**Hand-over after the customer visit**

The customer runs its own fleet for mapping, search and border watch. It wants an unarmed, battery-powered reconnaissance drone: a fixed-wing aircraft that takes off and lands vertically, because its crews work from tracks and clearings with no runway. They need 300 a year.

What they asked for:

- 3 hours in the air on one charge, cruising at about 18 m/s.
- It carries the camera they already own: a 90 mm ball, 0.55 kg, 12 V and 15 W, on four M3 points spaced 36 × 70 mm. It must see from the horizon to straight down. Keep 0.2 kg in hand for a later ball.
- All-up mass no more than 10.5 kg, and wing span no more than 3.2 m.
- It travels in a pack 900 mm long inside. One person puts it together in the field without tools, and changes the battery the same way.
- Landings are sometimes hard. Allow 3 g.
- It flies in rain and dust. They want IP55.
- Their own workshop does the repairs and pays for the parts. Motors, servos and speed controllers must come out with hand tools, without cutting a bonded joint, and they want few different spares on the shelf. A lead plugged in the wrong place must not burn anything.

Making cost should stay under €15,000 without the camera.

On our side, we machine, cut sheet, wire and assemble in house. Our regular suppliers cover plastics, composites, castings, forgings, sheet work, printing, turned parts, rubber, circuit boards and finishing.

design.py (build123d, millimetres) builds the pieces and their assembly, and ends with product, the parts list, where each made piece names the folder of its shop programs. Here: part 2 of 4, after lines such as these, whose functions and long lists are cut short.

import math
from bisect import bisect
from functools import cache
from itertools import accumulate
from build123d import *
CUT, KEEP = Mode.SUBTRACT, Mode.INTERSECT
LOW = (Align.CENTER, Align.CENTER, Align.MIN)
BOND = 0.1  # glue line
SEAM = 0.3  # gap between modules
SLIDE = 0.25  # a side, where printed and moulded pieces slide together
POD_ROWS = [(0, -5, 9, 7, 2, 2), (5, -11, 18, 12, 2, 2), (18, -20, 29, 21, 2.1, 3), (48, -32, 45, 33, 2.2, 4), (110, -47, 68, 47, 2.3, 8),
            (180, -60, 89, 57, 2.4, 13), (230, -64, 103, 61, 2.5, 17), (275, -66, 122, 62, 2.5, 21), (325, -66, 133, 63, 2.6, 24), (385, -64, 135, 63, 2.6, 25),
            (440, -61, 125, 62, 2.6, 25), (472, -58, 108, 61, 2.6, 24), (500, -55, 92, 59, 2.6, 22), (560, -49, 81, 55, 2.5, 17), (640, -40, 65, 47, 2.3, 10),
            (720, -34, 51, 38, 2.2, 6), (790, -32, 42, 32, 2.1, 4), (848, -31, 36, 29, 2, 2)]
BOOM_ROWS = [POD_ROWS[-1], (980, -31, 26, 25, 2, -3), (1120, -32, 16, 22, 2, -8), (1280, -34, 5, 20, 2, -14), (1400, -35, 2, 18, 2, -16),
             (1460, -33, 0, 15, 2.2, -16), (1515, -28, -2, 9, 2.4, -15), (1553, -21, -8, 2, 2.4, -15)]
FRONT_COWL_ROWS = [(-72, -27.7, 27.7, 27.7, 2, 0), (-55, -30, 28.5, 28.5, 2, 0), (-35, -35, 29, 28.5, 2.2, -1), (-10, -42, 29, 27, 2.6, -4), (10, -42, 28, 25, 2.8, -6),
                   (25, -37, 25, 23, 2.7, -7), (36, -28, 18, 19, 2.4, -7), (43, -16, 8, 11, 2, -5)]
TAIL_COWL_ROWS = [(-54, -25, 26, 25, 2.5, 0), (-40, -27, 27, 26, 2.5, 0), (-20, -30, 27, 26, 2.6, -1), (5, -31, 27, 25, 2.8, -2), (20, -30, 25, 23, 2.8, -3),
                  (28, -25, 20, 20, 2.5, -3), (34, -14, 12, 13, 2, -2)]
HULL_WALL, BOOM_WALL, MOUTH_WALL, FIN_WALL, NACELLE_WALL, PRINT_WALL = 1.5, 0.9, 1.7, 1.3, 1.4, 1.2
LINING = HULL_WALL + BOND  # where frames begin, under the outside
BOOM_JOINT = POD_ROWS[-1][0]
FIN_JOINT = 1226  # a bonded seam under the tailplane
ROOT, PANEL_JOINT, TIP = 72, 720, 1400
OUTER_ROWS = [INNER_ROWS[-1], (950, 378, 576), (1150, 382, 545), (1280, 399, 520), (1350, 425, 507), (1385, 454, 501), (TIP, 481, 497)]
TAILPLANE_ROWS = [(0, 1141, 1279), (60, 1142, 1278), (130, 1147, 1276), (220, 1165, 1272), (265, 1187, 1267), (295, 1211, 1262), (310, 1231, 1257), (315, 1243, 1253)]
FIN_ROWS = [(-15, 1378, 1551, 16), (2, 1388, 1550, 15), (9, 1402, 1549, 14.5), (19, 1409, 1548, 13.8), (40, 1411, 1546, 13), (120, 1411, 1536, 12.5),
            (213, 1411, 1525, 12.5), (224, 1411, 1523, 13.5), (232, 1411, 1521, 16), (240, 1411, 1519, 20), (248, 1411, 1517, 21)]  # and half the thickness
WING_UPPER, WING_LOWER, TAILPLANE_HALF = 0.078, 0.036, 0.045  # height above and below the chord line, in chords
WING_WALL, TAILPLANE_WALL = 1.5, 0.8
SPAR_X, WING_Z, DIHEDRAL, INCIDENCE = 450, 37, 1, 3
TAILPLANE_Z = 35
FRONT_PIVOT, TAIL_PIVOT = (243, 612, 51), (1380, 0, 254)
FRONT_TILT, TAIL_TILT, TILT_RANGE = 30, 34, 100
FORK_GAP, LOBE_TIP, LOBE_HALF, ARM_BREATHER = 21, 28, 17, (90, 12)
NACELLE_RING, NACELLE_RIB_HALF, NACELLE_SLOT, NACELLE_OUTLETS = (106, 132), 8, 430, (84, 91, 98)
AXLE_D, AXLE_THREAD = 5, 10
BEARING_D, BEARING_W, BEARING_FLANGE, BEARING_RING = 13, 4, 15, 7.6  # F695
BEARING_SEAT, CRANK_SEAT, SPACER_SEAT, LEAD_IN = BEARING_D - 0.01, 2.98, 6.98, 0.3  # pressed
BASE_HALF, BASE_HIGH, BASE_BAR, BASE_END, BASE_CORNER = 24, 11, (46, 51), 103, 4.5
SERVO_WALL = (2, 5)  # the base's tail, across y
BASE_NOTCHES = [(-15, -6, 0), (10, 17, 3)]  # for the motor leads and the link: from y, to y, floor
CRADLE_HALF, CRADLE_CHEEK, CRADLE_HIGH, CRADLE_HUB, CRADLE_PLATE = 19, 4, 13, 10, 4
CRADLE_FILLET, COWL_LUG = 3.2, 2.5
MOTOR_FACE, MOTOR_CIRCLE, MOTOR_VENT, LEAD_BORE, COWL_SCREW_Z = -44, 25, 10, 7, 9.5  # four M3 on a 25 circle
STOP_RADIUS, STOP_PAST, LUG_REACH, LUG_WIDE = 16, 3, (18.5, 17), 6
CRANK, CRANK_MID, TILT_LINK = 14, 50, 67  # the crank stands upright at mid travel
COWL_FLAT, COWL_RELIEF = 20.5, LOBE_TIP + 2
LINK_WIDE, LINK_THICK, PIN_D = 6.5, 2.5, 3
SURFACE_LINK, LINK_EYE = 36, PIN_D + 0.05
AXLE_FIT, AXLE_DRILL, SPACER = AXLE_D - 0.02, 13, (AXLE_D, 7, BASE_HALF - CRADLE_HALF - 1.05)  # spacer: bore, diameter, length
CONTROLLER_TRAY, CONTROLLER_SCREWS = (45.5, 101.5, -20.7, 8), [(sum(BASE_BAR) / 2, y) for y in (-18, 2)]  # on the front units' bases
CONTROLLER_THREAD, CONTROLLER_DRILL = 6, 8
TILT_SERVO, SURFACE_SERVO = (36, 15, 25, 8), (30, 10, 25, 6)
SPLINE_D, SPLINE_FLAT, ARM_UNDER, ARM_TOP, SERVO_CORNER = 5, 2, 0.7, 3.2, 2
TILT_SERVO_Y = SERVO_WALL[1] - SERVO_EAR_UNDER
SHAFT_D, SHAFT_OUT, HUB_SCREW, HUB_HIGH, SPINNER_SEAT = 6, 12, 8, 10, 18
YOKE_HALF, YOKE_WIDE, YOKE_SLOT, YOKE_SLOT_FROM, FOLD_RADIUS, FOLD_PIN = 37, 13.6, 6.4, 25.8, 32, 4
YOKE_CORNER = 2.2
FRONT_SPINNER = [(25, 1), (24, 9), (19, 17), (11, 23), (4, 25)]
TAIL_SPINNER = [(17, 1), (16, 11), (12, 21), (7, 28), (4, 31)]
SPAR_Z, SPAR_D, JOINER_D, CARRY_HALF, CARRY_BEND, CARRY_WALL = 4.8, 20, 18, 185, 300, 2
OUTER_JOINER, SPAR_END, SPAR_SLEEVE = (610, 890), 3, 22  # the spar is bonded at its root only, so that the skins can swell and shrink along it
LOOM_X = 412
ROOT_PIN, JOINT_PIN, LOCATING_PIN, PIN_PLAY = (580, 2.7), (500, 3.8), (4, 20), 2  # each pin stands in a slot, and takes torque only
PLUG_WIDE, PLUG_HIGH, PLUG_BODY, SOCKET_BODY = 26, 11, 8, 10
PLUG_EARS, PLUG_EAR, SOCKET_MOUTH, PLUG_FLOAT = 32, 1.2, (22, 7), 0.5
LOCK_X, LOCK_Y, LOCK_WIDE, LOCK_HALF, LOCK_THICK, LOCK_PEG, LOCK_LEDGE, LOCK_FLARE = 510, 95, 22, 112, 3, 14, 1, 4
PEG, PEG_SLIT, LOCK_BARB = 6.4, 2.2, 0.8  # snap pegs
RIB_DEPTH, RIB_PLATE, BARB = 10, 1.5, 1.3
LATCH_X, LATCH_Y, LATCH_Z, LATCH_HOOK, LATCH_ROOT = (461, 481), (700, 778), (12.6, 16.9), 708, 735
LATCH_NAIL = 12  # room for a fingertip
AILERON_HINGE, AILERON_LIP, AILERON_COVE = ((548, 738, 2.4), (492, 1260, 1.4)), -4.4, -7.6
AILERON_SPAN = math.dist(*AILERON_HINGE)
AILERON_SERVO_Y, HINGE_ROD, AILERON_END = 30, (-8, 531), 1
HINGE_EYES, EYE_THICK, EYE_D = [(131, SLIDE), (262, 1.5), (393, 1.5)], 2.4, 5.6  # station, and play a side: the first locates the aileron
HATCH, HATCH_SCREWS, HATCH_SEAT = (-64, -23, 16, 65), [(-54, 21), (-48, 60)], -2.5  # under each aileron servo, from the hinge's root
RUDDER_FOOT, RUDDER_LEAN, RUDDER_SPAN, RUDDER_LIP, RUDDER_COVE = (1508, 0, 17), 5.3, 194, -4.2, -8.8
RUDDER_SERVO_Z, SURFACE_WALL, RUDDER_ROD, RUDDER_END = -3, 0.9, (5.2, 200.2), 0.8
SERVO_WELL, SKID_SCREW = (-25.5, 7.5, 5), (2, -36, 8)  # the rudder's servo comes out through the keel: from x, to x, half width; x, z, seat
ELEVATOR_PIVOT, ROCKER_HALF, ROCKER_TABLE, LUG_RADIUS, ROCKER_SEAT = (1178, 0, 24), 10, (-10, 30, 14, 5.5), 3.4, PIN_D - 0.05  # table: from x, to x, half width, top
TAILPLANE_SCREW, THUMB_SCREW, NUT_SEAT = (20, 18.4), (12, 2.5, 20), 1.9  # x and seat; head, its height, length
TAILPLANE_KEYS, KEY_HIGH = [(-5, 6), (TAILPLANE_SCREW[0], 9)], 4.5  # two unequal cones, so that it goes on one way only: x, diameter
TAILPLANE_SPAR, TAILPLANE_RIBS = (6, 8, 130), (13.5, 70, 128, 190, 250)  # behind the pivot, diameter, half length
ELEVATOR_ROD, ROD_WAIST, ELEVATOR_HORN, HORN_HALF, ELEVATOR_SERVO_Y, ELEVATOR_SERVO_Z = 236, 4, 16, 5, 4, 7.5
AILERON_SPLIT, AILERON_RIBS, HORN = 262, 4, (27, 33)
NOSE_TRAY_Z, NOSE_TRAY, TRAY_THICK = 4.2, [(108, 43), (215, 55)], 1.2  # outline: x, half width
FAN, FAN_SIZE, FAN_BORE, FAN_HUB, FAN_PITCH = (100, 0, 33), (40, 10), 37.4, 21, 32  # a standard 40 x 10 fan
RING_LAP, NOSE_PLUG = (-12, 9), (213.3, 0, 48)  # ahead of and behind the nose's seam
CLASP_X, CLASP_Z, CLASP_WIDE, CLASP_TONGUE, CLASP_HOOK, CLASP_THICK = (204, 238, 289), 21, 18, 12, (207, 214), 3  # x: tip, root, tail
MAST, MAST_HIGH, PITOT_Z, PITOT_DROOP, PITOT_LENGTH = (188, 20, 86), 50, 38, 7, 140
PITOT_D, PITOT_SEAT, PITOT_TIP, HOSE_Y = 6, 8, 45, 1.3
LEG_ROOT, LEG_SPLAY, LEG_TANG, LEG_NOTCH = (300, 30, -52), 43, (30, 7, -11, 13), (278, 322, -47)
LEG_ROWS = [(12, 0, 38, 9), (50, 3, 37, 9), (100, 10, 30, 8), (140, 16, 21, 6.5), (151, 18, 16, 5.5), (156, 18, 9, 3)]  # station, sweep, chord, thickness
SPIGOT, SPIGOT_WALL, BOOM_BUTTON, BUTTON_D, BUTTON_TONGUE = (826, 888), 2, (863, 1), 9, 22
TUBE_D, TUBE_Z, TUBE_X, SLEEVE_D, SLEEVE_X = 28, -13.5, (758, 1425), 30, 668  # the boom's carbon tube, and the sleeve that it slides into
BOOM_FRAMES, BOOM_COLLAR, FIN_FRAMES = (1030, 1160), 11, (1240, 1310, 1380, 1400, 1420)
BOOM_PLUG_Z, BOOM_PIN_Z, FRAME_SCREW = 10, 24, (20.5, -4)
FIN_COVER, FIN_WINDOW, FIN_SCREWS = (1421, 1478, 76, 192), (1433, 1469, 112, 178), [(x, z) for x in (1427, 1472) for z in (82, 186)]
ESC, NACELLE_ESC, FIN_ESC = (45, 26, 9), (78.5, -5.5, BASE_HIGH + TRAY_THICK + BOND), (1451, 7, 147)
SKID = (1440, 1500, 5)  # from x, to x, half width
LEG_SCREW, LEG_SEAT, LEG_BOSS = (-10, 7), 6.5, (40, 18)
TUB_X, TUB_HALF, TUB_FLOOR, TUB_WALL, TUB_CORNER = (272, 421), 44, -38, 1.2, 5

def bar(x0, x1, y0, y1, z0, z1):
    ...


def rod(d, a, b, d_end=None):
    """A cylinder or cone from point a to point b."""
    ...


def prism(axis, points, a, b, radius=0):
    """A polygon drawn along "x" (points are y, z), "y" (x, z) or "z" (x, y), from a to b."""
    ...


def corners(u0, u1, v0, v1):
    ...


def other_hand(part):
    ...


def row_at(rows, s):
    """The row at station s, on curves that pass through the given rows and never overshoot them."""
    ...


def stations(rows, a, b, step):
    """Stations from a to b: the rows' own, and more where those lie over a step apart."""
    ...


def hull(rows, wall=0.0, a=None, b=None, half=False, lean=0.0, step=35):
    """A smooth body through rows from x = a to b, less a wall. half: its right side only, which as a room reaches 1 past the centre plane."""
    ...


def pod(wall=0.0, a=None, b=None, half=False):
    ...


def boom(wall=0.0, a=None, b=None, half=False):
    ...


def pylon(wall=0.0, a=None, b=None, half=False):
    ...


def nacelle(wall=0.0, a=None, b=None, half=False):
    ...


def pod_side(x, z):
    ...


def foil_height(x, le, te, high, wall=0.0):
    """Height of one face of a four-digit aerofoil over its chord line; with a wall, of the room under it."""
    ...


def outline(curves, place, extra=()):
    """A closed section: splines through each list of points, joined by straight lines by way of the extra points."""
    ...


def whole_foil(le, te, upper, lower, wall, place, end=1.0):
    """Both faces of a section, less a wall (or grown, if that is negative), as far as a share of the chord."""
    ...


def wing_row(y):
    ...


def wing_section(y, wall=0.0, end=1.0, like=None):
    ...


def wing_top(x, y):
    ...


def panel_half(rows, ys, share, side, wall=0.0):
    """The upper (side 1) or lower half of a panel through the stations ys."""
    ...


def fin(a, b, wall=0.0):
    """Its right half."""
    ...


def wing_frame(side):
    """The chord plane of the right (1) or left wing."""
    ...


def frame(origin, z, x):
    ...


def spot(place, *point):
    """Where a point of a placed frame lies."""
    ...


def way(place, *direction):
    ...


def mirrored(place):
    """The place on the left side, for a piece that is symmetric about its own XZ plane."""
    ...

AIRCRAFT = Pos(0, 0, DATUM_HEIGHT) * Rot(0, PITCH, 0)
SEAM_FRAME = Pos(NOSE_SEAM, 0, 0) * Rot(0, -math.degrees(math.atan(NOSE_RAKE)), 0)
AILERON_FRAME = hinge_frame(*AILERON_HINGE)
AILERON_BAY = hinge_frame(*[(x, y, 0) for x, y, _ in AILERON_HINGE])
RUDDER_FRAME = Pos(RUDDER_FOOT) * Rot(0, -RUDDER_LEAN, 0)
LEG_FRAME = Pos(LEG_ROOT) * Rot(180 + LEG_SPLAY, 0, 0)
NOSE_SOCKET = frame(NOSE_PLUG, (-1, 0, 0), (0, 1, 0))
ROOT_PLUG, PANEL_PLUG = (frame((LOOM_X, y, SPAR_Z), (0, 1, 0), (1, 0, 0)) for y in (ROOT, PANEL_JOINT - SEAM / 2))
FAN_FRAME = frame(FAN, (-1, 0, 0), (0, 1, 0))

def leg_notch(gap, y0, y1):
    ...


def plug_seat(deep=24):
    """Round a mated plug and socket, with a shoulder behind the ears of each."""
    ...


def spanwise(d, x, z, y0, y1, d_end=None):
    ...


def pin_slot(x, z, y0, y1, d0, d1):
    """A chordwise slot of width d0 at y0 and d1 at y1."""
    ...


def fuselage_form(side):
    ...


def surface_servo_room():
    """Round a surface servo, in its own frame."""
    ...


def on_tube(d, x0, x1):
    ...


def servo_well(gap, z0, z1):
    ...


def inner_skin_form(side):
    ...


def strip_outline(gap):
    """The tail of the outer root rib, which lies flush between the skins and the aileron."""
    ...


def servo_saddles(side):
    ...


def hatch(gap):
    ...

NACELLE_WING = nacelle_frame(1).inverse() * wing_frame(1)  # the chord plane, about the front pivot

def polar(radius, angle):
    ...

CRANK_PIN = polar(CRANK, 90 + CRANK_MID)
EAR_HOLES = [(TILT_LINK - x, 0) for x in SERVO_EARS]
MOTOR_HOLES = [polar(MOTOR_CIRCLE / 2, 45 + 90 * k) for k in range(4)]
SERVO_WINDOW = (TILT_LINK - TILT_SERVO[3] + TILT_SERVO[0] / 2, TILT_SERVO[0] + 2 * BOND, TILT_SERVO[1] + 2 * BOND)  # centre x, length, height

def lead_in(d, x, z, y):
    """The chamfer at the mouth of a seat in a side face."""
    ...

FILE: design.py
def make_tilt_base():
    with BuildPart() as part:
        with BuildSketch(Plane.XZ):
            Circle(BASE_HIGH)
            Rectangle(BASE_END, 2 * BASE_HIGH, align=(Align.MIN, Align.CENTER))
            Circle(SPACER_SEAT / 2, mode=CUT)
            with Locations((STOP_RADIUS, 0), *EAR_HOLES):
                Circle(1.5, mode=CUT)  # M3
            with Locations((SERVO_WINDOW[0], 0)):
                RectangleRounded(*SERVO_WINDOW[1:], SERVO_CORNER, mode=CUT)
        extrude(amount=BASE_HALF, both=True)
        add(prism("z", corners(-2 * BASE_HIGH, BASE_BAR[0], -FORK_GAP, FORK_GAP), -BASE_HIGH, BASE_HIGH, BASE_CORNER), mode=CUT)
        for y0, y1 in ((-BASE_HALF, SERVO_WALL[0]), (SERVO_WALL[1], BASE_HALF)):
            add(bar(BASE_BAR[1], BASE_END, y0, y1, -BASE_HIGH, BASE_HIGH), mode=CUT)
        for y0, y1, floor in BASE_NOTCHES:
            add(bar(BASE_BAR[0] - BASE_CORNER, BASE_BAR[1], y0, y1, floor, BASE_HIGH), mode=CUT)
        add([lead_in(SPACER_SEAT, 0, 0, s * BASE_HALF) for s in (1, -1)], mode=CUT)
        for x, y in CONTROLLER_SCREWS:
            add([rod(d, (x, y, BASE_HIGH), (x, y, BASE_HIGH - deep)) for d, deep in ((2.5, CONTROLLER_THREAD), (2.05, CONTROLLER_DRILL))], mode=CUT)  # M2.5
    return part.part


def cradle_cheek():
    """The side view. Its two lugs meet the stop screw just past cruise and past hover."""
    cruise = polar(STOP_RADIUS, -STOP_PAST)[1] - 1.5
    hover = polar(STOP_RADIUS, TILT_RANGE + STOP_PAST)[0] - 1.5
    reach, rise = LUG_REACH
    heel = (hover - 2 * LUG_WIDE, CRADLE_HIGH)
    with BuildSketch() as cheek:
        Polygon((MOTOR_FACE, -CRADLE_HIGH), (0, -CRADLE_HIGH), (reach, cruise - LUG_WIDE), (reach, cruise), (hover, cruise), (hover, rise),
                (hover - LUG_WIDE, rise), heel, (MOTOR_FACE, CRADLE_HIGH), align=None)
        Circle(CRADLE_HUB)
        fillet([v for v in cheek.vertices() if min(abs(math.hypot(v.X, v.Y) - CRADLE_HUB), math.dist((v.X, v.Y), heel)) < 0.01], CRADLE_FILLET)
    return cheek.sketch


def make_motor_cradle():
    inner, cheek = CRADLE_HALF - CRADLE_CHEEK, Plane.XZ * cradle_cheek()
    with BuildPart() as part:
        extrude(cheek, amount=CRADLE_HALF, both=True)
        add(prism("z", corners(MOTOR_FACE + CRADLE_PLATE, 30, -inner, inner), -20, 20, CRADLE_FILLET), mode=CUT)
        add(spanwise(BEARING_SEAT, 0, 0, -CRADLE_HALF, CRADLE_HALF), mode=CUT)  # press seats for F695
        add(spanwise(CRANK_SEAT, *CRANK_PIN, inner, CRADLE_HALF), mode=CUT)
        add([lead_in(CRANK_SEAT, *CRANK_PIN, CRADLE_HALF), *[lead_in(BEARING_SEAT, 0, 0, s * CRADLE_HALF) for s in (1, -1)]], mode=CUT)
        with BuildSketch(Plane.YZ.offset(MOTOR_FACE)):
            Circle(MOTOR_VENT / 2)
            with Locations(*MOTOR_HOLES):
                Circle(1.6)
            with Locations((0, COWL_SCREW_Z), (0, -COWL_SCREW_Z)):
                Circle(1.25)  # M2.5
        extrude(amount=CRADLE_PLATE, mode=CUT)
    return part.part


def make_tilt_axle():
    with BuildPart() as part:
        Cylinder(AXLE_FIT / 2, 2 * BASE_HALF)
        chamfer(part.edges().filter_by(GeomType.CIRCLE), 0.3)
        for end in (BASE_HALF, -BASE_HALF):
            inward = -math.copysign(1, end)
            add(rod(3, (0, 0, end), (0, 0, end + inward * AXLE_THREAD)), mode=CUT)  # M3
            add(rod(2.5, (0, 0, end), (0, 0, end + inward * AXLE_DRILL)), mode=CUT)
    return part.part


def tube(outer, bore, length):
    with BuildPart() as part:
        Cylinder(outer / 2, length, align=LOW)
        Cylinder(bore / 2, length, align=LOW, mode=CUT)
    return part.part


def make_bearing_spacer():
    """Pressed into the base's prong from outside, flush. It reaches to the bearing's inner ring, and carries the axle."""
    bore, d, length = SPACER
    with BuildPart() as part:
        add(tube(d, bore, length))
        chamfer(part.faces().sort_by(Axis.Z)[-1].edges().sort_by(SortBy.RADIUS)[-1], LEAD_IN)
    return part.part


def make_controller_tray():
    """It carries a front motor's controller on the tilt base, which is also its heat sink."""
    x0, x1, y0, y1 = CONTROLLER_TRAY
    with BuildPart() as part:
        with BuildSketch():
            with Locations(((x0 + x1) / 2, (y0 + y1) / 2)):
                RectangleRounded(x1 - x0, y1 - y0, 2)
            with Locations(*CONTROLLER_SCREWS):
                Circle(1.35, mode=CUT)
        extrude(amount=TRAY_THICK)
    return part.part


def link(length):
    with BuildPart() as part:
        with BuildSketch():
            with Locations((length / 2, 0)):
                SlotCenterToCenter(length, LINK_WIDE)
            with Locations((0, 0), (length, 0)):
                Circle(LINK_EYE / 2, mode=CUT)
        extrude(amount=LINK_THICK)
    return part.part


def make_tilt_link():
    return link(TILT_LINK)


def make_surface_link():
    return link(SURFACE_LINK)


def make_elevator_rod():
    with BuildPart() as part:
        with BuildSketch() as blank:
            Rectangle(ELEVATOR_ROD, ROD_WAIST, align=(Align.MIN, Align.CENTER))
            with Locations((0, 0), (ELEVATOR_ROD, 0)):
                Circle(LINK_WIDE / 2)
                Circle(LINK_EYE / 2, mode=CUT)
            fillet([v for v in blank.vertices() if abs(abs(v.Y) - ROD_WAIST / 2) < 0.01], 6)
        extrude(amount=LINK_THICK)
    return part.part


def cowl(rows):
    """A pod's shell: flat where the fork holds it, slotted on top for the link and the motor leads."""
    def flats(grow):
        side = spanwise(2 * (COWL_RELIEF + grow), 0, 0, COWL_FLAT - grow, 40) + bar(0, 60, COWL_FLAT - grow, 40, -25 - grow, 40)
        return side, other_hand(side)

    back, end, link_y = MOTOR_FACE + CRADLE_PLATE, rows[-1][0], TILT_SERVO_Y + ARM_TOP
    lugs = [bar(back, back + COWL_LUG, -4, 4, s * (COWL_SCREW_Z - 3), s * 40) for s in (1, -1)]
    lugs += [bar(back, back + COWL_LUG, -14, 14, s * (CRADLE_HIGH + 0.3), s * 40) for s in (1, -1)]
    spine = bar(back + 1, end - 12, 3.5, 6.5, CRADLE_HIGH + 1, 40) - hull(rows, PRINT_WALL + 6, None, end - 10, step=12)  # under the tongue between the slots
    outside, room = hull(rows, step=12).cut(*flats(0)), hull(rows, PRINT_WALL, step=12).cut(*flats(PRINT_WALL), *lugs, spine)
    with BuildPart() as part:
        add(outside)
        add(room, mode=CUT)
        with BuildSketch(Plane.XZ):
            Circle(BEARING_FLANGE / 2 + 0.5)
            SlotArc(Edge.make_circle(STOP_RADIUS, start_angle=-STOP_PAST, end_angle=TILT_RANGE + STOP_PAST), 3.8)
            with Locations(CRANK_PIN):
                Circle(PIN_D / 2 + 0.3)
            Polygon((end - 14, 30), (end - 5, 6), (end + 1, 0), (end + 1, 30), align=None)
        extrude(amount=30, both=True, mode=CUT)
        add(bar(-21, end, link_y - 0.6, link_y + LINK_THICK + 0.8, 3, 40), mode=CUT)
        add(bar(-21, end, *BASE_NOTCHES[0][:2], 0, 40), mode=CUT)
        for z in (COWL_SCREW_Z, -COWL_SCREW_Z):
            add([rod(2.7, (back, 0, z), (end, 0, z)), rod(5.2, (0, 0, z), (end, 0, z))], mode=CUT)
        add([rod(5, (0, y, z), (end, y, z)) for y, z in MOTOR_HOLES], mode=CUT)  # for the key to the motor's screws
    return part.part


def make_front_cowl():
    return cowl(FRONT_COWL_ROWS)


def make_tail_cowl():
    return cowl(TAIL_COWL_ROWS)


# ---------------------------------------------------------------- rotors

def make_blade_yoke():
    """Each blade's shoulder screw passes the leading cheek and screws into the other."""
    with BuildPart() as part:
        with BuildSketch(Plane.XZ):
            with Locations((0, HUB_HIGH / 2)):
                SlotOverall(2 * YOKE_HALF, HUB_HIGH)
        extrude(amount=YOKE_WIDE / 2, both=True)
        with BuildSketch():
            Circle(SHAFT_D / 2)
            with GridLocations(2 * HUB_SCREW, 0, 2, 1):
                Circle(1.6)
            with GridLocations(2 * (YOKE_SLOT_FROM + 10), 0, 2, 1):
                RectangleRounded(20, YOKE_SLOT, YOKE_CORNER)
        extrude(amount=HUB_HIGH, mode=CUT)
        for side in (1, -1):
            add(spanwise(3, side * FOLD_RADIUS, HUB_HIGH / 2, -YOKE_WIDE, YOKE_WIDE), mode=CUT)  # M3
            add(spanwise(FOLD_PIN, side * FOLD_RADIUS, HUB_HIGH / 2, 0, side * YOKE_WIDE), mode=CUT)
    return part.part


def spinner(points):
    (rim, low), (tip, top) = points[0], points[-1]
    inner = [(r - 1.5, z - 0.8 * (k > 0)) for k, (r, z) in enumerate(points[:-1])]
    boss = SHAFT_D / 2 + 1.7
    with BuildPart() as part:
        with BuildSketch(Plane.XZ):
            with BuildLine():
                Spline(*points)
                Polyline((tip, top), (3, top), (3, SPINNER_SEAT), (1.6, SPINNER_SEAT), (1.6, SHAFT_OUT + 0.5), (SHAFT_D / 2 + 0.1, SHAFT_OUT + 0.5),
                         (SHAFT_D / 2 + 0.1, HUB_HIGH), (boss, HUB_HIGH), (boss, inner[-1][1]), inner[-1])
                Spline(*inner)
                Line(inner[0], (rim, low))
            make_face()
        revolve(axis=Axis.Z)
        Box(2 * rim + 2, YOKE_WIDE + 0.4, HUB_HIGH, align=LOW, mode=CUT)
    return part.part


def make_front_spinner():
    return spinner(FRONT_SPINNER)


def make_tail_spinner():
    return spinner(TAIL_SPINNER)


# ---------------------------------------------------------------- wing fittings

def wing_plug(a, b, inset, end, like=None):
    """What fits between the skins from y = a to b, less an inset, as far as a share of the chord."""
    return Solid.make_loft([wing_section(y, WING_WALL + BOND + inset, end, like) for y in (a, b)], True)


def end_rib(y, inward, end, bosses):
    """A tray that closes a panel at y, with its flange and bosses inside the skins."""
    room = wing_plug(y + inward * RIB_PLATE, y + inward * (RIB_DEPTH + 1), RIB_PLATE, end - 0.03)
    return wing_plug(y, y + inward * RIB_DEPTH, 0, end) - room.cut(*bosses)


def rib_bosses(y, pin_x):
    spans = ((LOOM_X, PLUG_EARS / 2), (SPAR_X, SPAR_D / 2), (pin_x, (LOCATING_PIN[0] + PIN_PLAY) / 2))
    return [bar(x - half - 1.6, x + half + 1.6, y - 15, y + 15, -20, 30) for x, half in spans]


def peg_socket(x, y, wide, top, ledge):
    """A slot for a snap peg, and the room under the ledge that its barbs catch."""
    slot = bar(x - PEG / 2 - 0.1, x + PEG / 2 + 0.1, y - wide / 2 - 0.3, y + wide / 2 + 0.3, ledge, top)
    return slot + bar(x - 4.5, x + 4.5, y - wide, y + wide, ledge - 3.6, ledge)


def snap_peg(x, y, wide, catch, top, ledge):
    """Two barbed prongs with a slit between them. The barbs slope both ways, so that a firm pull lets go."""
    half, barb = PEG / 2, PEG / 2 + 0.1 + catch
    crest = ledge - 0.05 - 1.2 * catch
    prong = [(PEG_SLIT / 2, top - 1), (PEG_SLIT / 2, ledge - 3.2), (half - 0.6, ledge - 3.2), (barb, crest - 0.3), (barb, crest), (half, ledge + 0.05), (half, top)]
    return prism("y", [(x + u, z) for u, z in prong] + [(x - u, z) for u, z in prong[::-1]], y - wide / 2, y + wide / 2)


def make_root_rib_right():
    y = ROOT + SEAM
    block = wing_plug(y + 1, LOCK_Y + 10, 0, 0.88) & bar(LOCK_X - 7, LOCK_X + 7, y, 200, -20, 30)
    rib = end_rib(y, 1, 0.88, rib_bosses(y, ROOT_PIN[0]))
    with BuildPart() as part:
        add(rib)
        add(block)
        add(spanwise(SPAR_D + BOND, SPAR_X, SPAR_Z, y - 1, y + 15), mode=CUT)
        add(spanwise(LOCATING_PIN[0] + 0.05, *ROOT_PIN, y - 1, y + 15), mode=CUT)
        add(ROOT_PLUG * plug_seat(), mode=CUT)
        add(peg_socket(LOCK_X, LOCK_Y, LOCK_PEG, 30, LOCK_LEDGE), mode=CUT)
    return part.part


def make_root_rib_left():
    return other_hand(make_root_rib_right())


def make_tip_rib_right():
    y, (x0, x1), low = PANEL_JOINT - SEAM / 2, LATCH_X, LATCH_Z[0]
    rib = end_rib(y, -1, 0.86, rib_bosses(y, JOINT_PIN[0]))
    slot = pin_slot(*JOINT_PIN, y - 15, y + 1, LOCATING_PIN[0] + 0.2, LOCATING_PIN[0] + 0.2)
    sleeve = wing_plug(y - SPAR_SLEEVE, y - 1, 0, 0.86) & bar(SPAR_X - SPAR_D / 2 - 1.5, SPAR_X + SPAR_D / 2 + 1.5, 0, y, -20, 30)
    with BuildPart() as part:
        add(rib)
        add(sleeve)
        add(bar(x0 - SEAM, x1 + SEAM, y - 30, y + 1, low, 30), mode=CUT)
        add(bar(x0 - SEAM, x1 + SEAM, LATCH_Y[0] - LATCH_NAIL - 1, y, low - 2, low - SEAM))
        add(bar(x0 - SEAM, x1 + SEAM, LATCH_HOOK + 0.05, y, low - 2, low + BARB))  # the ledge that the latch hooks behind
        add(spanwise(SPAR_D + 0.2, SPAR_X, SPAR_Z, y - 30, y + 1), mode=CUT)
        add(slot, mode=CUT)
        add(PANEL_PLUG * plug_seat(), mode=CUT)
    return part.part


def make_tip_rib_left():
    return other_hand(make_tip_rib_right())


def make_outer_rib_right():
    y, (x0, x1), low = PANEL_JOINT + SEAM / 2, LATCH_X, LATCH_Z[0]
    rib = end_rib(y, 1, 0.67, rib_bosses(y, JOINT_PIN[0]))
    strip = Solid.make_loft([wing_section(at) for at in (y, y + 28)], True) & prism("z", strip_outline(BOND), -20, 30)
    with BuildPart() as part:
        add(rib)
        add(strip)
        add(bar(x0 - SEAM, x1 + SEAM, y - 1, y + 15, low, 30), mode=CUT)
        add(bar(x0 - SEAM, x1 - 3, y, LATCH_Y[1], low - 4, low - BOND))  # carries the latch
        add(spanwise(JOINER_D + BOND, SPAR_X, SPAR_Z, y - 1, y + 15), mode=CUT)
        add(spanwise(LOCATING_PIN[0] + 0.05, *JOINT_PIN, y - 1, y + 15), mode=CUT)
        add(PANEL_PLUG * plug_seat(), mode=CUT)
        add(AILERON_FRAME * spanwise(PIN_D + 0.2, 0, 0, HINGE_ROD[0] - 1.5, 1), mode=CUT)
    return part.part


def make_outer_rib_left():
    return other_hand(make_outer_rib_right())


def make_nacelle_rib():
    """An I-beam that rings the spar, rises through the upper skin and ends in a collar inside the nacelle. It takes the rotor's thrust to the spar and both skins."""
    y, half, (x0, x1), lining = FRONT_PIVOT[1], NACELLE_RIB_HALF, NACELLE_RING, NACELLE_WALL + BOND
    le, flange = wing_row(y)[0], 1.7
    in_wing = lambda inset, more, end: NACELLE_WING * wing_plug(y - half - more, y + half + more, inset, end, y + half)
    under = lambda x, z: NACELLE_WING * bar(x, 600, y - 40, y + 40, -40, z)
    behind = lambda x: NACELLE_WING * bar(x, 600, y - 40, y + 40, -40, 60)
    outside, inside = nacelle(lining, x0, 200), nacelle(lining + flange, x0, 200)
    slab = bar(x0, 200, -half, half, -40, 60)
    spine = (outside & slab).cut(under(le - SEAM, BOND), behind(NACELLE_SLOT - SEAM))
    hollow = (inside & bar(x0, 200, -40, 40, -40, 60)).cut(under(le - SEAM - flange, flange + BOND) & slab, behind(NACELLE_SLOT - SEAM - flange))
    keep = [bar(0, 300, -1, 1, -40, 60), NACELLE_WING * bar(SPAR_X - SPAR_D / 2 - flange, SPAR_X + SPAR_D / 2 + flange, y - 40, y + 40, -40, 60)]
    with BuildPart() as part:
        add([spine, outside & bar(x0, x1, -40, 40, -40, 60), in_wing(0, 0, 0.42)])
        add(hollow.cut(*keep), mode=CUT)
        add(in_wing(flange, 1, 0.44).cut(*keep), mode=CUT)
        add([NACELLE_WING * spanwise(d, x, SPAR_Z, y - 20, y + 20) for d, x in ((SPAR_D + 0.2, SPAR_X), (9, LOOM_X + 4))], mode=CUT)
    return part.part


def make_wing_latch():
    """A spring arm, flush with the skin, whose hook rides over the tip rib's ledge."""
    (y0, y1), (low, top), half = LATCH_Y, LATCH_Z, (LATCH_X[1] - LATCH_X[0]) / 2
    with BuildPart() as part:
        with BuildSketch(Plane.YZ):
            Polygon((y0, top), (y0, top - 1.8), (y0 + 4, low), (LATCH_HOOK, low), (LATCH_HOOK, top - 2.8), (LATCH_ROOT - 3, top - 2.8), (LATCH_ROOT, low),
                    (y1, low), (y1, top - 0.4), align=None)
        extrude(amount=half, both=True)
    return part.part


def make_servo_cover_right():
    """Flush in the lower skin. It carries the aileron's servo, which comes out with it."""
    ys = (AILERON_HINGE[0][1], AILERON_HINGE[0][1] + 70)
    posts = [AILERON_BAY * rod(7, (x, y, -12), (x, y, 0)) for x, y in HATCH_SCREWS]
    outside, room = panel_half(OUTER_ROWS, ys, WING_LOWER, -1) & hatch(SLIDE), panel_half(OUTER_ROWS, ys, WING_LOWER, -1, WING_WALL).cut(*posts, *servo_saddles(-1))
    with BuildPart() as part:
        add(outside)
        add(room, mode=CUT)
        add(AILERON_BAY * bar(-SURFACE_LINK - 9, -SURFACE_LINK + 9, AILERON_SERVO_Y - 4.2, AILERON_SERVO_Y + 0.3, -9, -1), mode=CUT)  # for the servo's arm
        for x, y in HATCH_SCREWS:
            add([AILERON_BAY * rod(d, (x, y, -12), (x, y, top)) for d, top in ((2.5, 1), (4.6, HATCH_SEAT))], mode=CUT)
    return part.part


def make_servo_cover_left():
    return other_hand(make_servo_cover_right())


def make_wing_lock():
    """An arch over the fuselage's back, whose two pegs snap into the root ribs and keep both wings on. Its ends turn up, for a finger."""
    wing = wing_frame(1)
    under = [fuselage_form(1)[0], wing * inner_skin_form(1)[0]]
    height = lambda x, y: max(p.Z for solid in under for p, _ in solid.find_intersection_points(Axis((x, y + 0.05, 0), (0, 0, 1))))
    ys, flat = [*range(0, 70, 5), 72, 80, 90, 96, 102, 107, LOCK_HALF], LOCK_Y + LOCK_PEG / 2
    sections = []
    for x in (LOCK_X - LOCK_WIDE / 2, LOCK_X, LOCK_X + LOCK_WIDE / 2):
        crest = [Vector(x, y, height(x, y) + LOCK_FLARE * (max(y - flat, 0) / (LOCK_HALF - flat)) ** 2) for y in ys]
        normals = [Vector(0, a.Z - b.Z, b.Y - a.Y).normalized() if p.Y else Vector(0, 0, 1) for a, p, b in zip(crest[:1] + crest, crest, crest[1:] + crest[-1:])]
        sides = [[(q.Y, q.Z) for p, n in zip(crest, normals) for q in [p + n * lift]] for lift in (0.9, 0.9 + LOCK_THICK)]
        whole = [[(-y, z) for y, z in side[:0:-1]] + side for side in sides]
        sections.append(outline([whole[0], whole[1][::-1]], lambda y, z: (x, y, z)))
    peg = wing * snap_peg(LOCK_X, LOCK_Y, LOCK_PEG, LOCK_BARB, wing_top(LOCK_X, LOCK_Y) + 2.2, LOCK_LEDGE)
    with BuildPart() as part:
        add(Solid.make_loft(sections))
        add([peg, other_hand(peg)])
    return part.part


# ---------------------------------------------------------------- control surfaces

def surface(faces, spans, place, wall=0.0):
    """A control surface with a round nose about its hinge. faces(x, s) gives both faces' heights and what is left to the trailing edge."""
    sections = []
    for s in spans:
        chord = 30
        for _ in range(4):
            chord += faces(chord, s)[2]
        nose = min(faces(0, s)[:2]) - 0.4 - wall
        xs = [(chord - 8 * bool(wall)) * k / 4 for k in range(1, 5)]
        upper, lower = ([Vector(place(x, s, sign * h)) for x, h in [(0, nose), *((x, faces(x, s)[i] - wall) for x in xs)]] for i, sign in ((0, 1), (1, -1)))
        sections.append(Wire([Edge.make_spline(upper, parameters=[0, 1, 2, 3, 4]), Edge.make_line(upper[-1], lower[-1]),
                              Edge.make_spline(lower[::-1], parameters=[0, 1, 2, 3, 4]), Edge.make_three_point_arc(lower[0], place(-nose, s, 0), upper[0])]))
    return Solid.make_loft(sections)


def aileron_faces(x, s):
    p = spot(AILERON_FRAME, x, s, 0)
    le, te = wing_row(p.Y)
    return wing_top(p.X, p.Y) - p.Z, foil_height(p.X, le, te, WING_LOWER * (te - le)) + p.Z, te - p.X

def aileron(a, b, horn):
    """Half an aileron: a thin shell on ribs, threaded on the hinge rod."""
    # In two lengths to fit the printer
    spans, place = [a + (b - a) * k / AILERON_RIBS for k in range(AILERON_RIBS + 1)], lambda x, s, h: (x, s, h)
    ribs = [bar(-10, 70, s - 1.2, s + 1.2, -10, 10) for s in spans] + [bar(-10, 5, *HORN, -10, 10)] * horn
    notches = [(s - EYE_THICK / 2 - play, s + EYE_THICK / 2 + play) for s, play in HINGE_EYES if a - 1 < s < b + 1]
    ribs += [bar(-10, EYE_D / 2 + 1.6, s0 - 2.4, s1 + 2.4, -10, 10) for s0, s1 in notches]
    outside, room = surface(aileron_faces, spans, place), surface(aileron_faces, spans, place, SURFACE_WALL).cut(*ribs)
    with BuildPart() as part:
        add(outside)
        add(room, mode=CUT)
        if horn:
            add(prism("y", [(-1, -3), (-1, -9), (-3.4, -CRANK), (-2, -CRANK - 3.2), (2.5, -CRANK - 3.2), (14, -3.8), (4, -3)], *HORN, 1))
            add(spanwise(PIN_D + 0.05, 0, -CRANK, *HORN), mode=CUT)
        add(spanwise(PIN_D + BOND, 0, 0, a, b), mode=CUT)
        add([bar(-10, EYE_D / 2 + 0.4, *notch, -10, 10) for notch in notches], mode=CUT)
        add(spanwise(4.2, 7, 0, a, b if horn else spans[-2] + 2), mode=CUT)  # lets the powder out
    return part.part


def make_inner_aileron_right():
    return aileron(AILERON_END, AILERON_SPLIT, True)


def make_outer_aileron_right():
    return aileron(AILERON_SPLIT + BOND, AILERON_SPAN - AILERON_END, False)


def make_inner_aileron_left():
    return other_hand(make_inner_aileron_right())


def make_outer_aileron_left():
    return other_hand(make_outer_aileron_right())


def make_hinge_eye():
    """Its foot is bonded to the cove's wall; the aileron's rod turns in its eye."""
    wall, half = AILERON_COVE + BOND, 2.1
    with BuildPart() as part:
        with BuildSketch(Plane.XZ):
            Circle(EYE_D / 2)
            Rectangle(-wall, 2 * half, align=(Align.MAX, Align.CENTER))
            Circle(PIN_D / 2 + 0.1, mode=CUT)
        extrude(amount=EYE_THICK / 2, both=True)
        add(bar(wall, wall + 1.2, -8, 8, -half, half))
    return part.part


def rudder_faces(x, s):
    p = spot(RUDDER_FRAME, x, 0, s)
    _, le, te, high = row_at(FIN_ROWS, p.Z)
    return (h := foil_height(p.X, le, te, high)), h, te - p.X


def flatted(d, flat, z0, z1):
    return rod(d, (0, 0, z0), (0, 0, z1)) - bar(flat, d, -d, d, z0, z1)


def make_rudder():
    low, top, place = RUDDER_END, RUDDER_SPAN - RUDDER_END, lambda x, s, h: (x, h, s)
    spans = lambda a, b: [a + (b - a) * k / 4 for k in range(5)]
    outside, room = surface(rudder_faces, spans(low, top), place), surface(rudder_faces, spans(8, top - 9), place, SURFACE_WALL)
    with BuildPart() as part:
        add(outside)
        add(room, mode=CUT)
        add(flatted(SPLINE_D - 0.08, SPLINE_FLAT - 0.04, 0, RUDDER_ROD[0]), mode=CUT)  # pressed on the servo's shaft
        add(rod(PIN_D + BOND, (0, 0, low), (0, 0, top)), mode=CUT)
        add(rod(4.2, (10, 0, low), (10, 0, top)), mode=CUT)  # lets the powder out
    return part.part


# The elevator's servo lies in the boom's mouth with its arm up; its rod runs aft and down to the rocker's horn
ROD_SLOPE = math.degrees(math.asin((ELEVATOR_SERVO_Z + CRANK - ELEVATOR_PIVOT[2] + ELEVATOR_HORN) / ELEVATOR_ROD))
ELEVATOR_SERVO = frame((ELEVATOR_PIVOT[0] - polar(ELEVATOR_ROD, ROD_SLOPE)[0], ELEVATOR_SERVO_Y, ELEVATOR_SERVO_Z), (0, 1, 0), (1, 0, 0))
ROD_Y = ELEVATOR_SERVO_Y + ARM_UNDER - 0.1 - LINK_THICK / 2
TAILPLANE_FRAME = Pos(-ELEVATOR_PIVOT[0], 0, TAILPLANE_Z - ELEVATOR_PIVOT[2])  # its chord plane, about the pivot


def tailplane(ys, wall=0.0, end=1.0):
    """Its outside or, with a wall, its room, which keeps further back where the leading edge is swept."""
    edges = lambda y: row_at(TAILPLANE_ROWS, abs(y))[1:]
    rows = [(le + 3 * wall * (edges(y + 1)[0] - le), te) for y in ys for le, te in [edges(y)]]
    sections = [whole_foil(le, te, *[TAILPLANE_HALF * (te - le)] * 2, wall, lambda x, h: (x, y, h), end) for y, (le, te) in zip(ys, rows)]
    return TAILPLANE_FRAME * Solid.make_loft(sections, len(ys) == 2)


def tailplane_keys(play):
    top = ROCKER_TABLE[3]
    return [rod(d + play, (x, 0, top), (x, 0, top + KEY_HIGH + 3 * play), d - 1.5) for x, d in TAILPLANE_KEYS]


def make_tailplane_right():
    """A thin shell on ribs and a carbon spar, about the pivot. Its root is solid, with a flat land for the rocker's table."""
    # In two halves to fit the printer
    (x0, x1, half, top), (spar_x, spar_d, spar_half), middle = ROCKER_TABLE, TAILPLANE_SPAR, TAILPLANE_FRAME.position.Z
    ribs = [bar(-40, 110, y - 0.4, y + 0.4, 0, 30) for y in TAILPLANE_RIBS]
    ribs += [bar(-40, 110, -1, 1, 0, 30), bar(x0 - 1, x1 + 1, 0, 6, 0, 30), bar(x0 - 1, x1 + 1, 0, half + 1.2, 0, top + 1)]
    room = tailplane(stations(TAILPLANE_ROWS, 0, 285, 25), TAILPLANE_WALL, 0.9).cut(*ribs)
    with BuildPart() as part:
        add(tailplane(stations(TAILPLANE_ROWS, BOND / 2, TAILPLANE_ROWS[-1][0], 25)))
        add(room, mode=CUT)
        add(bar(x0 - SLIDE, x1 + SLIDE, -1, half + SLIDE, 0, top), mode=CUT)
        add(tailplane_keys(BOND), mode=CUT)
        add(rod(3.4, (TAILPLANE_SCREW[0], 0, 0), (TAILPLANE_SCREW[0], 0, 30)), mode=CUT)
        add(spanwise(spar_d + BOND, spar_x, middle, -1, spar_half + 1), mode=CUT)
        add(spanwise(4.2, x1 + 5, middle, -1, TAILPLANE_RIBS[-1] + 1), mode=CUT)  # lets the powder out
    return part.part


def make_tailplane_left():
    return other_hand(make_tailplane_right())


def make_tailplane_rocker():
    """The tailplane is screwed down on its table. Its horn is forked round the rod."""
    (x0, x1, half, top), x = ROCKER_TABLE, TAILPLANE_SCREW[0]
    table = bar(x0, x1, -half, half, 2, top) - spanwise(2 * LUG_RADIUS + 0.8, 0, 0, -half, half)
    with BuildPart() as part:
        with BuildSketch(Plane.XZ):
            Polygon((x0, top), (x0, 2), (-4, -4), (4, -4), (9, -1.5), (x + 5, -1.5), (x1, 2), (x1, top), align=None)
        extrude(amount=ROCKER_HALF, both=True)
        with BuildSketch(Plane.XZ.offset(-ROD_Y)):
            Polygon((-4, -4), (-3.2, -ELEVATOR_HORN), (3.2, -ELEVATOR_HORN), (4, -4), align=None)
            with Locations((0, -ELEVATOR_HORN)):
                Circle(3.2)
        extrude(amount=HORN_HALF, both=True)
        add([table, *tailplane_keys(0)])
        add(bar(-5, 5, ROD_Y - LINK_THICK / 2 - SLIDE, ROD_Y + LINK_THICK / 2 + SLIDE, -ELEVATOR_HORN - 4, -ELEVATOR_HORN + 5), mode=CUT)
        add([spanwise(ROCKER_SEAT, 0, z, -half, half) for z in (0, -ELEVATOR_HORN)], mode=CUT)
        add(rod(3.4, (x, 0, -4), (x, 0, 20)), mode=CUT)
        with BuildSketch(Plane.XY.offset(NUT_SEAT)):
            with Locations((x, 0)):
                RegularPolygon(2.8, 6, major_radius=False)  # for an M3 nut
        extrude(amount=-6, mode=CUT)
    return part.part


def make_tailplane_plate():
    """Bonded across the tailplane's halves, it spreads the thumb screw's load."""
    x, seat = TAILPLANE_SCREW
    body = tailplane((-15, 15))
    with BuildPart() as part:
        with BuildSketch(Plane.XY.offset(14)):
            with BuildLine():
                Polyline((x, -9), (-8, -9), (-8, 9), (x, 9))
                EllipticalCenterArc((x, 0), 22, 9, start_angle=-90, arc_size=180)
            make_face()
        extrude(amount=10)
        add(Pos(0, 0, 1) * body, mode=KEEP)
        add(rod(THUMB_SCREW[0] + 1, (x, 0, 15), (x, 0, seat)))
        add(Pos(0, 0, BOND / 2) * body, mode=CUT)
        add(rod(3.4, (x, 0, 0), (x, 0, 30)), mode=CUT)
    return part.part


# ---------------------------------------------------------------- boom fittings

BOOM_PLUG = frame((SPIGOT[1], 0, BOOM_PLUG_Z), (1, 0, 0), (0, 1, 0))
BOOM_FRAME_X = (SPIGOT[1] + SEAM, SPIGOT[1] + SEAM + 2)


def plug_sleeve(z0, z1):
    return bar(-PLUG_WIDE / 2 - 1.6, PLUG_WIDE / 2 + 1.6, -PLUG_HIGH / 2 - 1.6, PLUG_HIGH / 2 + 1.6, z0, z1)


def frame_screw_holes(d, x0, x1):
    y, z = FRAME_SCREW
    return [rod(d, (x0, s * y, z), (x1, s * y, z)) for s in (1, -1)]


def make_boom():
    """A light shell with the tailplane's pylon, bonded on the carbon tube by its frames. The leads pass below the frames."""
    (x, _, z), (x0, x1, half, _), mouth = ELEVATOR_PIVOT, ROCKER_TABLE, BOOM_FRAME_X[1]
    a, b, gap = BOOM_JOINT + SEAM, FIN_JOINT - BOND / 2, ROCKER_HALF + 0.2
    frames = [(mouth, 1, -40, FRAME_SCREW[1]), (BOOM_FRAMES[0], 1, TUBE_Z + 4, 40), (BOOM_FRAMES[1], 1, TUBE_Z - 4, 40), (b, -1, TUBE_Z - 4, 40)]  # x, side of the collar, from z, to z
    plates = [bar(at, at + s * PRINT_WALL, -40, 40, low, top) for at, s, low, top in frames]
    plates += [bar(mouth, mouth + RIB_DEPTH, -40, 40, FRAME_SCREW[1] - 3.5, FRAME_SCREW[1] + 3.5), *[bar(x - 9, x + 9, s * gap, s * 40, 3, 40) for s in (1, -1)]]
    collars = [on_tube(TUBE_D + 2 * PRINT_WALL, at, at + s * BOOM_COLLAR) & bar(a, b, -40, 40, low, 40) for at, s, low, _ in frames]
    room = boom(MOUTH_WALL, a, mouth).fuse(boom(BOOM_WALL, mouth, b), pylon(BOOM_WALL, 1114, b)).cut(*plates, *collars)
    lugs = [prism("y", [(x - 8, z - 10), (x + 8, z - 10), (x + 3, z + 1.5), (x - 3, z + 1.5)], s * gap, s * half) + spanwise(2 * LUG_RADIUS, x, z, s * gap, s * half) for s in (1, -1)]
    with BuildPart() as part:
        add([boom(0, a, b), pylon(0, None, b), *lugs])
        add(room, mode=CUT)
        add(bar(x + x0 - 2.5, x + x1 + 2.5, -gap, gap, z - 11, 40), mode=CUT)
        add(on_tube(TUBE_D + BOND, mouth, b), mode=CUT)
        add(bar(BOOM_FRAMES[0] - 1, x, ROD_Y - LINK_THICK / 2 - 0.5, ROD_Y + LINK_THICK / 2 + 0.5, 3.5, 14), mode=CUT)
        add(bar(BOOM_FRAMES[0] - 1, BOOM_FRAMES[0] + 3, ROD_Y - LINK_THICK / 2 - 0.5, ROD_Y + LINK_THICK / 2 + 0.5, 3.5, 19.5), mode=CUT)  # guides the rod
        add([spanwise(LINK_EYE, x, z, -20, 20), spanwise(4, x, z - ELEVATOR_HORN, -30, 30)], mode=CUT)  # for the rocker's two pins
        add(spanwise(BUTTON_D + 0.4, BOOM_BUTTON[0] + 0.15, BOOM_BUTTON[1], 24, 32), mode=CUT)  # the button bears on its front edge
        add(frame_screw_holes(2.3, mouth, mouth + RIB_DEPTH), mode=CUT)
    return part.part


def make_boom_spigot():
    """Bonded in the fuselage's tail, round the sleeve. The boom's mouth slides over it, clear, until a sprung button drops into its hole."""
    (a, b), (x, z), lap = SPIGOT, BOOM_BUTTON, MOUTH_WALL + 2 * SLIDE
    outside = pod(LINING, a, BOOM_JOINT) + boom(lap, BOOM_JOINT, b)
    stiffeners = [on_tube(SLEEVE_D + 3, a, BOOM_JOINT), bar(a, a + 2, -40, 40, -40, 2), bar(b - 9, b, -4, 4, BOOM_PIN_Z - 4.5, 40)]
    room = (pod(LINING + SPIGOT_WALL, a, BOOM_JOINT - 2) + boom(lap + SPIGOT_WALL, BOOM_JOINT - 2, b - 2)).cut(*stiffeners)
    slot = bar(x - 7, x + BUTTON_TONGUE, 18, 40, z - 6.5, z + 6.5) - bar(x - 6, x + BUTTON_TONGUE + 1, 0, 50, z - 5.5, z + 5.5)
    flank, pin = row_at(BOOM_ROWS, x)[3], LOCATING_PIN[0] / 2 + 0.05
    button = spanwise(BUTTON_D, x, z, flank - lap - 1, flank) & prism("z", [(x - 6, 0), (x + 6, 0), (x + 6, flank - 3.1), (x + 0.5, flank - 0.3), (x - 6, flank - 0.3)], z - 6, z + 6)
    with BuildPart() as part:
        add(outside)
        add(room, mode=CUT)
        add(slot, mode=CUT)
        add([button, BOOM_PLUG * plug_sleeve(-SOCKET_BODY, -1)])
        add(BOOM_PLUG * plug_seat(), mode=CUT)
        add([on_tube(SLEEVE_D + BOND, a, b), bar(BOOM_JOINT, b, -9, 9, -40, TUBE_Z)], mode=CUT)
        add(prism("x", corners(-pin, pin, BOOM_PIN_Z - pin - PIN_PLAY / 2, BOOM_PIN_Z + pin + PIN_PLAY / 2), b - 10, b, 1.5), mode=CUT)
        add(frame_screw_holes(6.2, b - 3, b), mode=CUT)  # for the heads of the boom frame's screws
    return part.part


def make_sleeve_frame():
    """It holds the front of the boom's sleeve in the fuselage. The looms pass over it, and water under it."""
    x0, x1, top, collar = SLEEVE_X, SLEEVE_X + RIB_DEPTH, TUBE_Z + SLEEVE_D / 2 + 4, SLEEVE_D + 5
    room = pod(LINING + RIB_PLATE, x0, x1) - bar(x0, x0 + RIB_PLATE, -70, 70, -70, top) - on_tube(collar, x0, x1)
    with BuildPart() as part:
        add(pod(LINING, x0, x1) & bar(x0, x1, -70, 70, -70, top + 12))
        add(room, mode=CUT)
        add(on_tube(SLEEVE_D + BOND, x0, x1), mode=CUT)
        add(bar(x0, x1, -3, 3, -70, TUBE_Z - collar / 2 - 0.5), mode=CUT)
    return part.part


def make_boom_frame():
    """It carries the boom's plug and torque pin, and the elevator's servo. With its two screws out, it comes out of the boom's mouth."""
    (a, b), (x, _, z), (length, wide, _, output) = BOOM_FRAME_X, ELEVATOR_SERVO.position, SURFACE_SERVO
    front, rear, top = x + output - length - 1.5, x + output + 1.5, z + wide / 2 + 1.5
    over = BOOM_PLUG_Z + PLUG_HIGH / 2 + 1
    with BuildPart() as part:
        add(boom(MOUTH_WALL + SLIDE, a, b))
        add(BOOM_PLUG * plug_sleeve(1, PLUG_BODY))
        add(rod(8, (a, 0, BOOM_PIN_Z), (a + 11.5, 0, BOOM_PIN_Z)))
        add(prism("y", [(a, over), (front - 10, over), (front, top - 5), (x - 8, top), (a, over + 7)], -10, -5))
        add(bar(front, rear, -14, -1, z - wide / 2 + 1, top))
        add(ELEVATOR_SERVO * surface_servo_room(), mode=CUT)
        add(BOOM_PLUG * plug_seat(PLUG_BODY + 1), mode=CUT)
        add([on_tube(TUBE_D + SEAM, a, b), rod(LOCATING_PIN[0] + 0.05, (a, 0, BOOM_PIN_Z), (b + 12, 0, BOOM_PIN_Z)), *frame_screw_holes(3.2, a, b)], mode=CUT)
    return part.part


def fin_screw_seat(x, z):
    _, le, te, high = row_at(FIN_ROWS, z)
    return round(foil_height(x, le, te, high) + 1.9, 1)


def make_fin_cover():
    """It carries the tail motor's controller, which its scoop cools."""
    (x0, x1, z0, z1), (x, y, z) = FIN_COVER, FIN_ESC
    skin = fin(-15, 248)
    plate = Pos(0, 1.3, 0) * skin & prism("y", corners(x0, x1, z0, z1), 3, 20, 4)
    scoop = lambda wall: prism("z", [(x - 14 - wall, 12 - 2 * wall), (x + 20 - 4 * wall, 12 - 2 * wall), (x + 20 - 4 * wall, 12.5 - wall), (x - 14 - wall, 19 - wall)], z - 13 + wall, z + 13 - wall)
    with BuildPart() as part:
        add(plate)
        add(scoop(0))
        for at in FIN_SCREWS:
            add(spanwise(6, *at, 6, fin_screw_seat(*at)))
        add(Pos(0, BOND, 0) * skin, mode=CUT)
        add(scoop(PRINT_WALL), mode=CUT)
        for rail in (z - 18, z + 18):
            add(bar(x - 12, x + 12, y + BOND, 12.8, rail - 2, rail + 2))
        for at in FIN_SCREWS:
            add(spanwise(2.4, *at, 0, 20), mode=CUT)
    return part.part


def make_tail_skid():
    """It bears on the keel and is held by one screw. Its post carries the rudder's servo, which comes out with it."""
    (x0, x1, half), (x, z, _), bed = SKID, SKID_SCREW, RUDDER_SERVO_Z - SURFACE_SERVO[2] - BOND
    keel = boom(-BOND / 2, x0 - 20, x1 + 30)
    with BuildPart() as part:
        add(prism("z", corners(x0, x1, -half, half), -45, -26, half - 0.5))
        add(keel, mode=CUT)
        add(servo_well(0, -60, bed + 7) & boom(-0.2, x0, x1 + 30))
        add(RUDDER_FRAME * bar(SERVO_WELL[0] + 1.4, SERVO_WELL[1] - 1.4, -10, 10, bed, 0), mode=CUT)
        add(RUDDER_FRAME * prism("y", corners(SERVO_WELL[0] + 3, x - 5, bed - 13, bed - 2), -10, 10, 2), mode=CUT)
        add(RUDDER_FRAME * spanwise(1.7, x, z, -10, 10), mode=CUT)
        add(AIRCRAFT.inverse() * bar(1300, 1600, -20, 20, -30, 0), mode=CUT)
    return part.part


# ---------------------------------------------------------------- fuselage fittings

def make_nose_ring():
    """Half is bonded in the fuselage; the nose slides over the other half. Its cross-bar carries the nose's socket."""
    home = SEAM_FRAME.inverse()
    lap = lambda a, b: SEAM_FRAME * bar(a, b, -80, 80, -120, 160)
    body = (pod(LINING, 170, 300) & lap(0, RING_LAP[1])) + (pod(HULL_WALL + SLIDE, 170, 300) & lap(RING_LAP[0], 0))
    cross = NOSE_SOCKET * bar(-70, 70, -2, 2, -SOCKET_BODY + 2, -1) & pod(LINING + 0.8, 170, 300)
    room = pod(LINING + RIB_PLATE, 170, 300) - lap(0, RIB_PLATE)
    window = pod(LINING + 6, 170, 300) & lap(-1, 3)
    with BuildPart() as part:
        add(home * body)
        add(home * room, mode=CUT)
        add(home * window, mode=CUT)
        add([home * cross, home * NOSE_SOCKET * plug_sleeve(-SOCKET_BODY, -1)])
        add(home * NOSE_SOCKET * plug_seat(), mode=CUT)
    return part.part


def make_nose_plug_post():
    """It stands on the nose's tray, and holds the plug that mates as the nose slides home."""
    (x, _, z), foot, half = NOSE_PLUG, NOSE_TRAY_Z + TRAY_THICK + BOND, PLUG_WIDE / 2 + 1.6
    with BuildPart() as part:
        add(bar(x - 11, x + 1, -half - 4, half + 4, foot, foot + 2))
        for side in (1, -1):
            add(prism("y", [(x - 11, foot + 2), (x + 1, foot + 2), (x - 1, z), (x - PLUG_BODY, z)], side * half, side * (half - 3)))
        add(NOSE_SOCKET * plug_sleeve(1, PLUG_BODY))
        add(NOSE_SOCKET * plug_seat(), mode=CUT)
    return part.part


def fan_holes():
    return [(x * FAN_PITCH / 2, y * FAN_PITCH / 2) for x, y in ((1, 1), (-1, -1), (1, -1), (-1, 1))]


def make_fan_wall():
    """It shuts the room over the nose's tray, so that the fan draws air in round the camera and blows it over the computer."""
    x, foot, end = FAN[0], NOSE_TRAY_Z + TRAY_THICK + BOND, NOSE_TRAY[0][0] + 4.5
    with BuildPart() as part:
        add([bar(x, x + PRINT_WALL, -70, 70, foot, 90), bar(x, end, -70, 70, foot, foot + PRINT_WALL)])
        add(pod(LINING, x - 2, end + 2), mode=KEEP)
        add([FAN_FRAME * rod(d, (*at, 1), (*at, -3)) for d, at in [(FAN_BORE, (0, 0)), *((4.5, at) for at in fan_holes()[:2])]], mode=CUT)
        add(FAN_FRAME * rod(4, (0, -FAN_SIZE[0] / 2 - 3, 1), (0, -FAN_SIZE[0] / 2 - 3, -3)), mode=CUT)  # for its leads
    return part.part


def make_nose_latch():
    """Bonded to the fuselage's side. Its tongue springs over the nose's rim and hooks into a window; it is lifted to let go."""
    (tip, root, tail), (h0, h1) = CLASP_X, CLASP_HOOK
    front, rear = (pod_side(x, CLASP_Z) + BOND for x in (root, tail))
    low, top = pod_side(h1, CLASP_Z) - BARB, front + CLASP_THICK + 0.2
    with BuildPart() as part:
        with BuildSketch():
            Polygon((root, front), (tail, rear), (tail, rear + 2), (tail - 3, top + 1), (root + 3, top + 1), (root, top), align=None)
        extrude(amount=CLASP_WIDE / 2, both=True)
        with BuildSketch():
            Polygon((tip, front + 1), (tip + 3, front + 0.2), (root, front + 0.2), (root, top), (tip + 2, top), align=None)
        extrude(amount=CLASP_TONGUE / 2, both=True)
        with BuildSketch():
            Polygon((h0, front + 0.2), (h1 - 1.5, low), (h1, low), (h1, front + 0.2), align=None)
        extrude(amount=CLASP_TONGUE / 2 - 1.8, both=True)
        add(prism("y", corners(root + 10, tail - 6, -CLASP_WIDE / 4, CLASP_WIDE / 4), top + 0.2, top + 2, 1.5), mode=CUT)
    return part.part


def make_nose_cap():
    """A small inlet; the fan draws most of the cooling air in round the camera."""
    radius = POD_ROWS[0][3]
    with BuildPart() as part:
        with BuildSketch(Plane.XZ):
            with BuildLine():
                Polyline((2.2, 3), (2.2, -3), (3.3, -3), (3.3, BOND), (radius, BOND))
                ThreePointArc((radius, BOND), (5, 1.9), (2.2, 3))
            make_face()
        revolve(axis=Axis.Z)
    return part.part


def strut(rows, wall=0.0):
    """A streamlined strut through rows of (z, sweep, chord, thickness)."""
    rows = sorted(rows)
    sections = [row_at(rows, z) for z in stations(rows, rows[0][0], rows[-1][0], 10)]
    return Solid.make_loft([Wire.make_ellipse(chord / 2 - wall, thick / 2 - wall, Plane((sweep, 0, z))) for z, sweep, chord, thick in sections])


PITOT_FRAME = Pos(0, 0, PITOT_Z) * Rot(0, -90 - PITOT_DROOP, 0)  # on the mast, z forward along the tube


def make_pitot_mast():
    skin = Pos(MAST).inverse() * pod(-BOND, 150, 230)
    with BuildPart() as part:
        add(strut([(-12, 0, 28, 15), (12, 0, 25, 13), (PITOT_Z, -1, 25, 13)]))
        with BuildSketch(Plane(PITOT_FRAME) * Rot(90, 0, 0)):
            with BuildLine():
                Spline((4, -15), (MAST_HIGH - PITOT_Z, -3), (9, 13), (4.5, 27))
                Polyline((4.5, 27), (0, 27), (0, -15), (4, -15))
            make_face()
        revolve(axis=Axis(PITOT_FRAME.position, way(PITOT_FRAME, 0, 0, 1)))
        add(skin, mode=CUT)
        add(rod(8, (0, 0, -7), (0, 0, 8)))
        add(rod(5.5, (0, 0, -7), (0, 0, PITOT_Z + 2)), mode=CUT)  # for the two hoses
        add(PITOT_FRAME * rod(5.5, (0, 0, 0), (0, 0, PITOT_SEAT)), mode=CUT)
        add(spanwise(12, -1, PITOT_Z - 2, -3.5, 3.5), mode=CUT)
        add(PITOT_FRAME * rod(PITOT_D + BOND, (0, 0, PITOT_SEAT), (0, 0, 28)), mode=CUT)
    return part.part


def make_pitot_tip():
    with BuildPart() as part:
        Cylinder(4.2, PITOT_TIP, align=LOW)
        fillet(part.edges().sort_by(Axis.Z)[-1], 2.5)
        Cylinder(PITOT_D / 2 + 0.05, PITOT_TIP - 5, align=LOW, mode=CUT)
        Cylinder(1.2, PITOT_TIP, align=LOW, mode=CUT)
    return part.part


def leg_tang(gap):
    wide, thick, z0, z1 = LEG_TANG
    return bar(-wide / 2 - gap, wide / 2 + gap, -thick / 2 - gap, thick / 2 + gap, z0 - gap, z1)


def make_leg_mount():
    """It fills the notch in the belly, and has a socket for each leg. Its tongue laps the nose ring, which spreads the landing round the hull."""
    belly = pod(0, 260, 340) & leg_notch(BOND, -70, 70)
    flange = pod(LINING, 260, 340) & bar(260, LEG_NOTCH[1] + 14, -70, 70, -80, TUB_FLOOR + 4) & SEAM_FRAME * bar(RING_LAP[1] + BOND, 200, -80, 80, -150, 0)
    (wide, thick), sides = LEG_BOSS, (LEG_FRAME, mirrored(LEG_FRAME))
    bosses = [place * prism("z", corners(-wide / 2, wide / 2, -thick / 2, thick / 2), LEG_TANG[2] - 1.5, LEG_ROWS[0][0], 3) & bar(0, 400, -70, 70, -80, TUB_FLOOR - 1) for place in sides]
    room = pod(LINING + 1.6, 260, 340).cut(bar(LEG_ROOT[0] - 1.5, LEG_ROOT[0] + 1.5, -70, 70, -80, TUB_FLOOR - 1))
    lap = lambda wall, a, b: pod(wall, 240, 300) & SEAM_FRAME * bar(a, b, -80, 80, -150, 0) & bar(0, 400, -70, 70, -80, TUB_FLOOR - 1)
    tongue = lap(LINING + RIB_PLATE + BOND, RIB_PLATE + BOND, RING_LAP[1] + 1) + lap(LINING + 1, RING_LAP[1] + BOND, RING_LAP[1] + 12) - pod(LINING + 3.6, 240, 300)
    with BuildPart() as part:
        add(belly + flange)
        add(room, mode=CUT)
        add(tongue)
        add(bosses)
        for place, side in zip(sides, (1, -1)):
            add(place * leg_tang(BOND), mode=CUT)
            add([place * spanwise(d, *LEG_SCREW, side * start, side * 12) for d, start in ((3.2, 0), (6, LEG_SEAT))], mode=CUT)
    return part.part
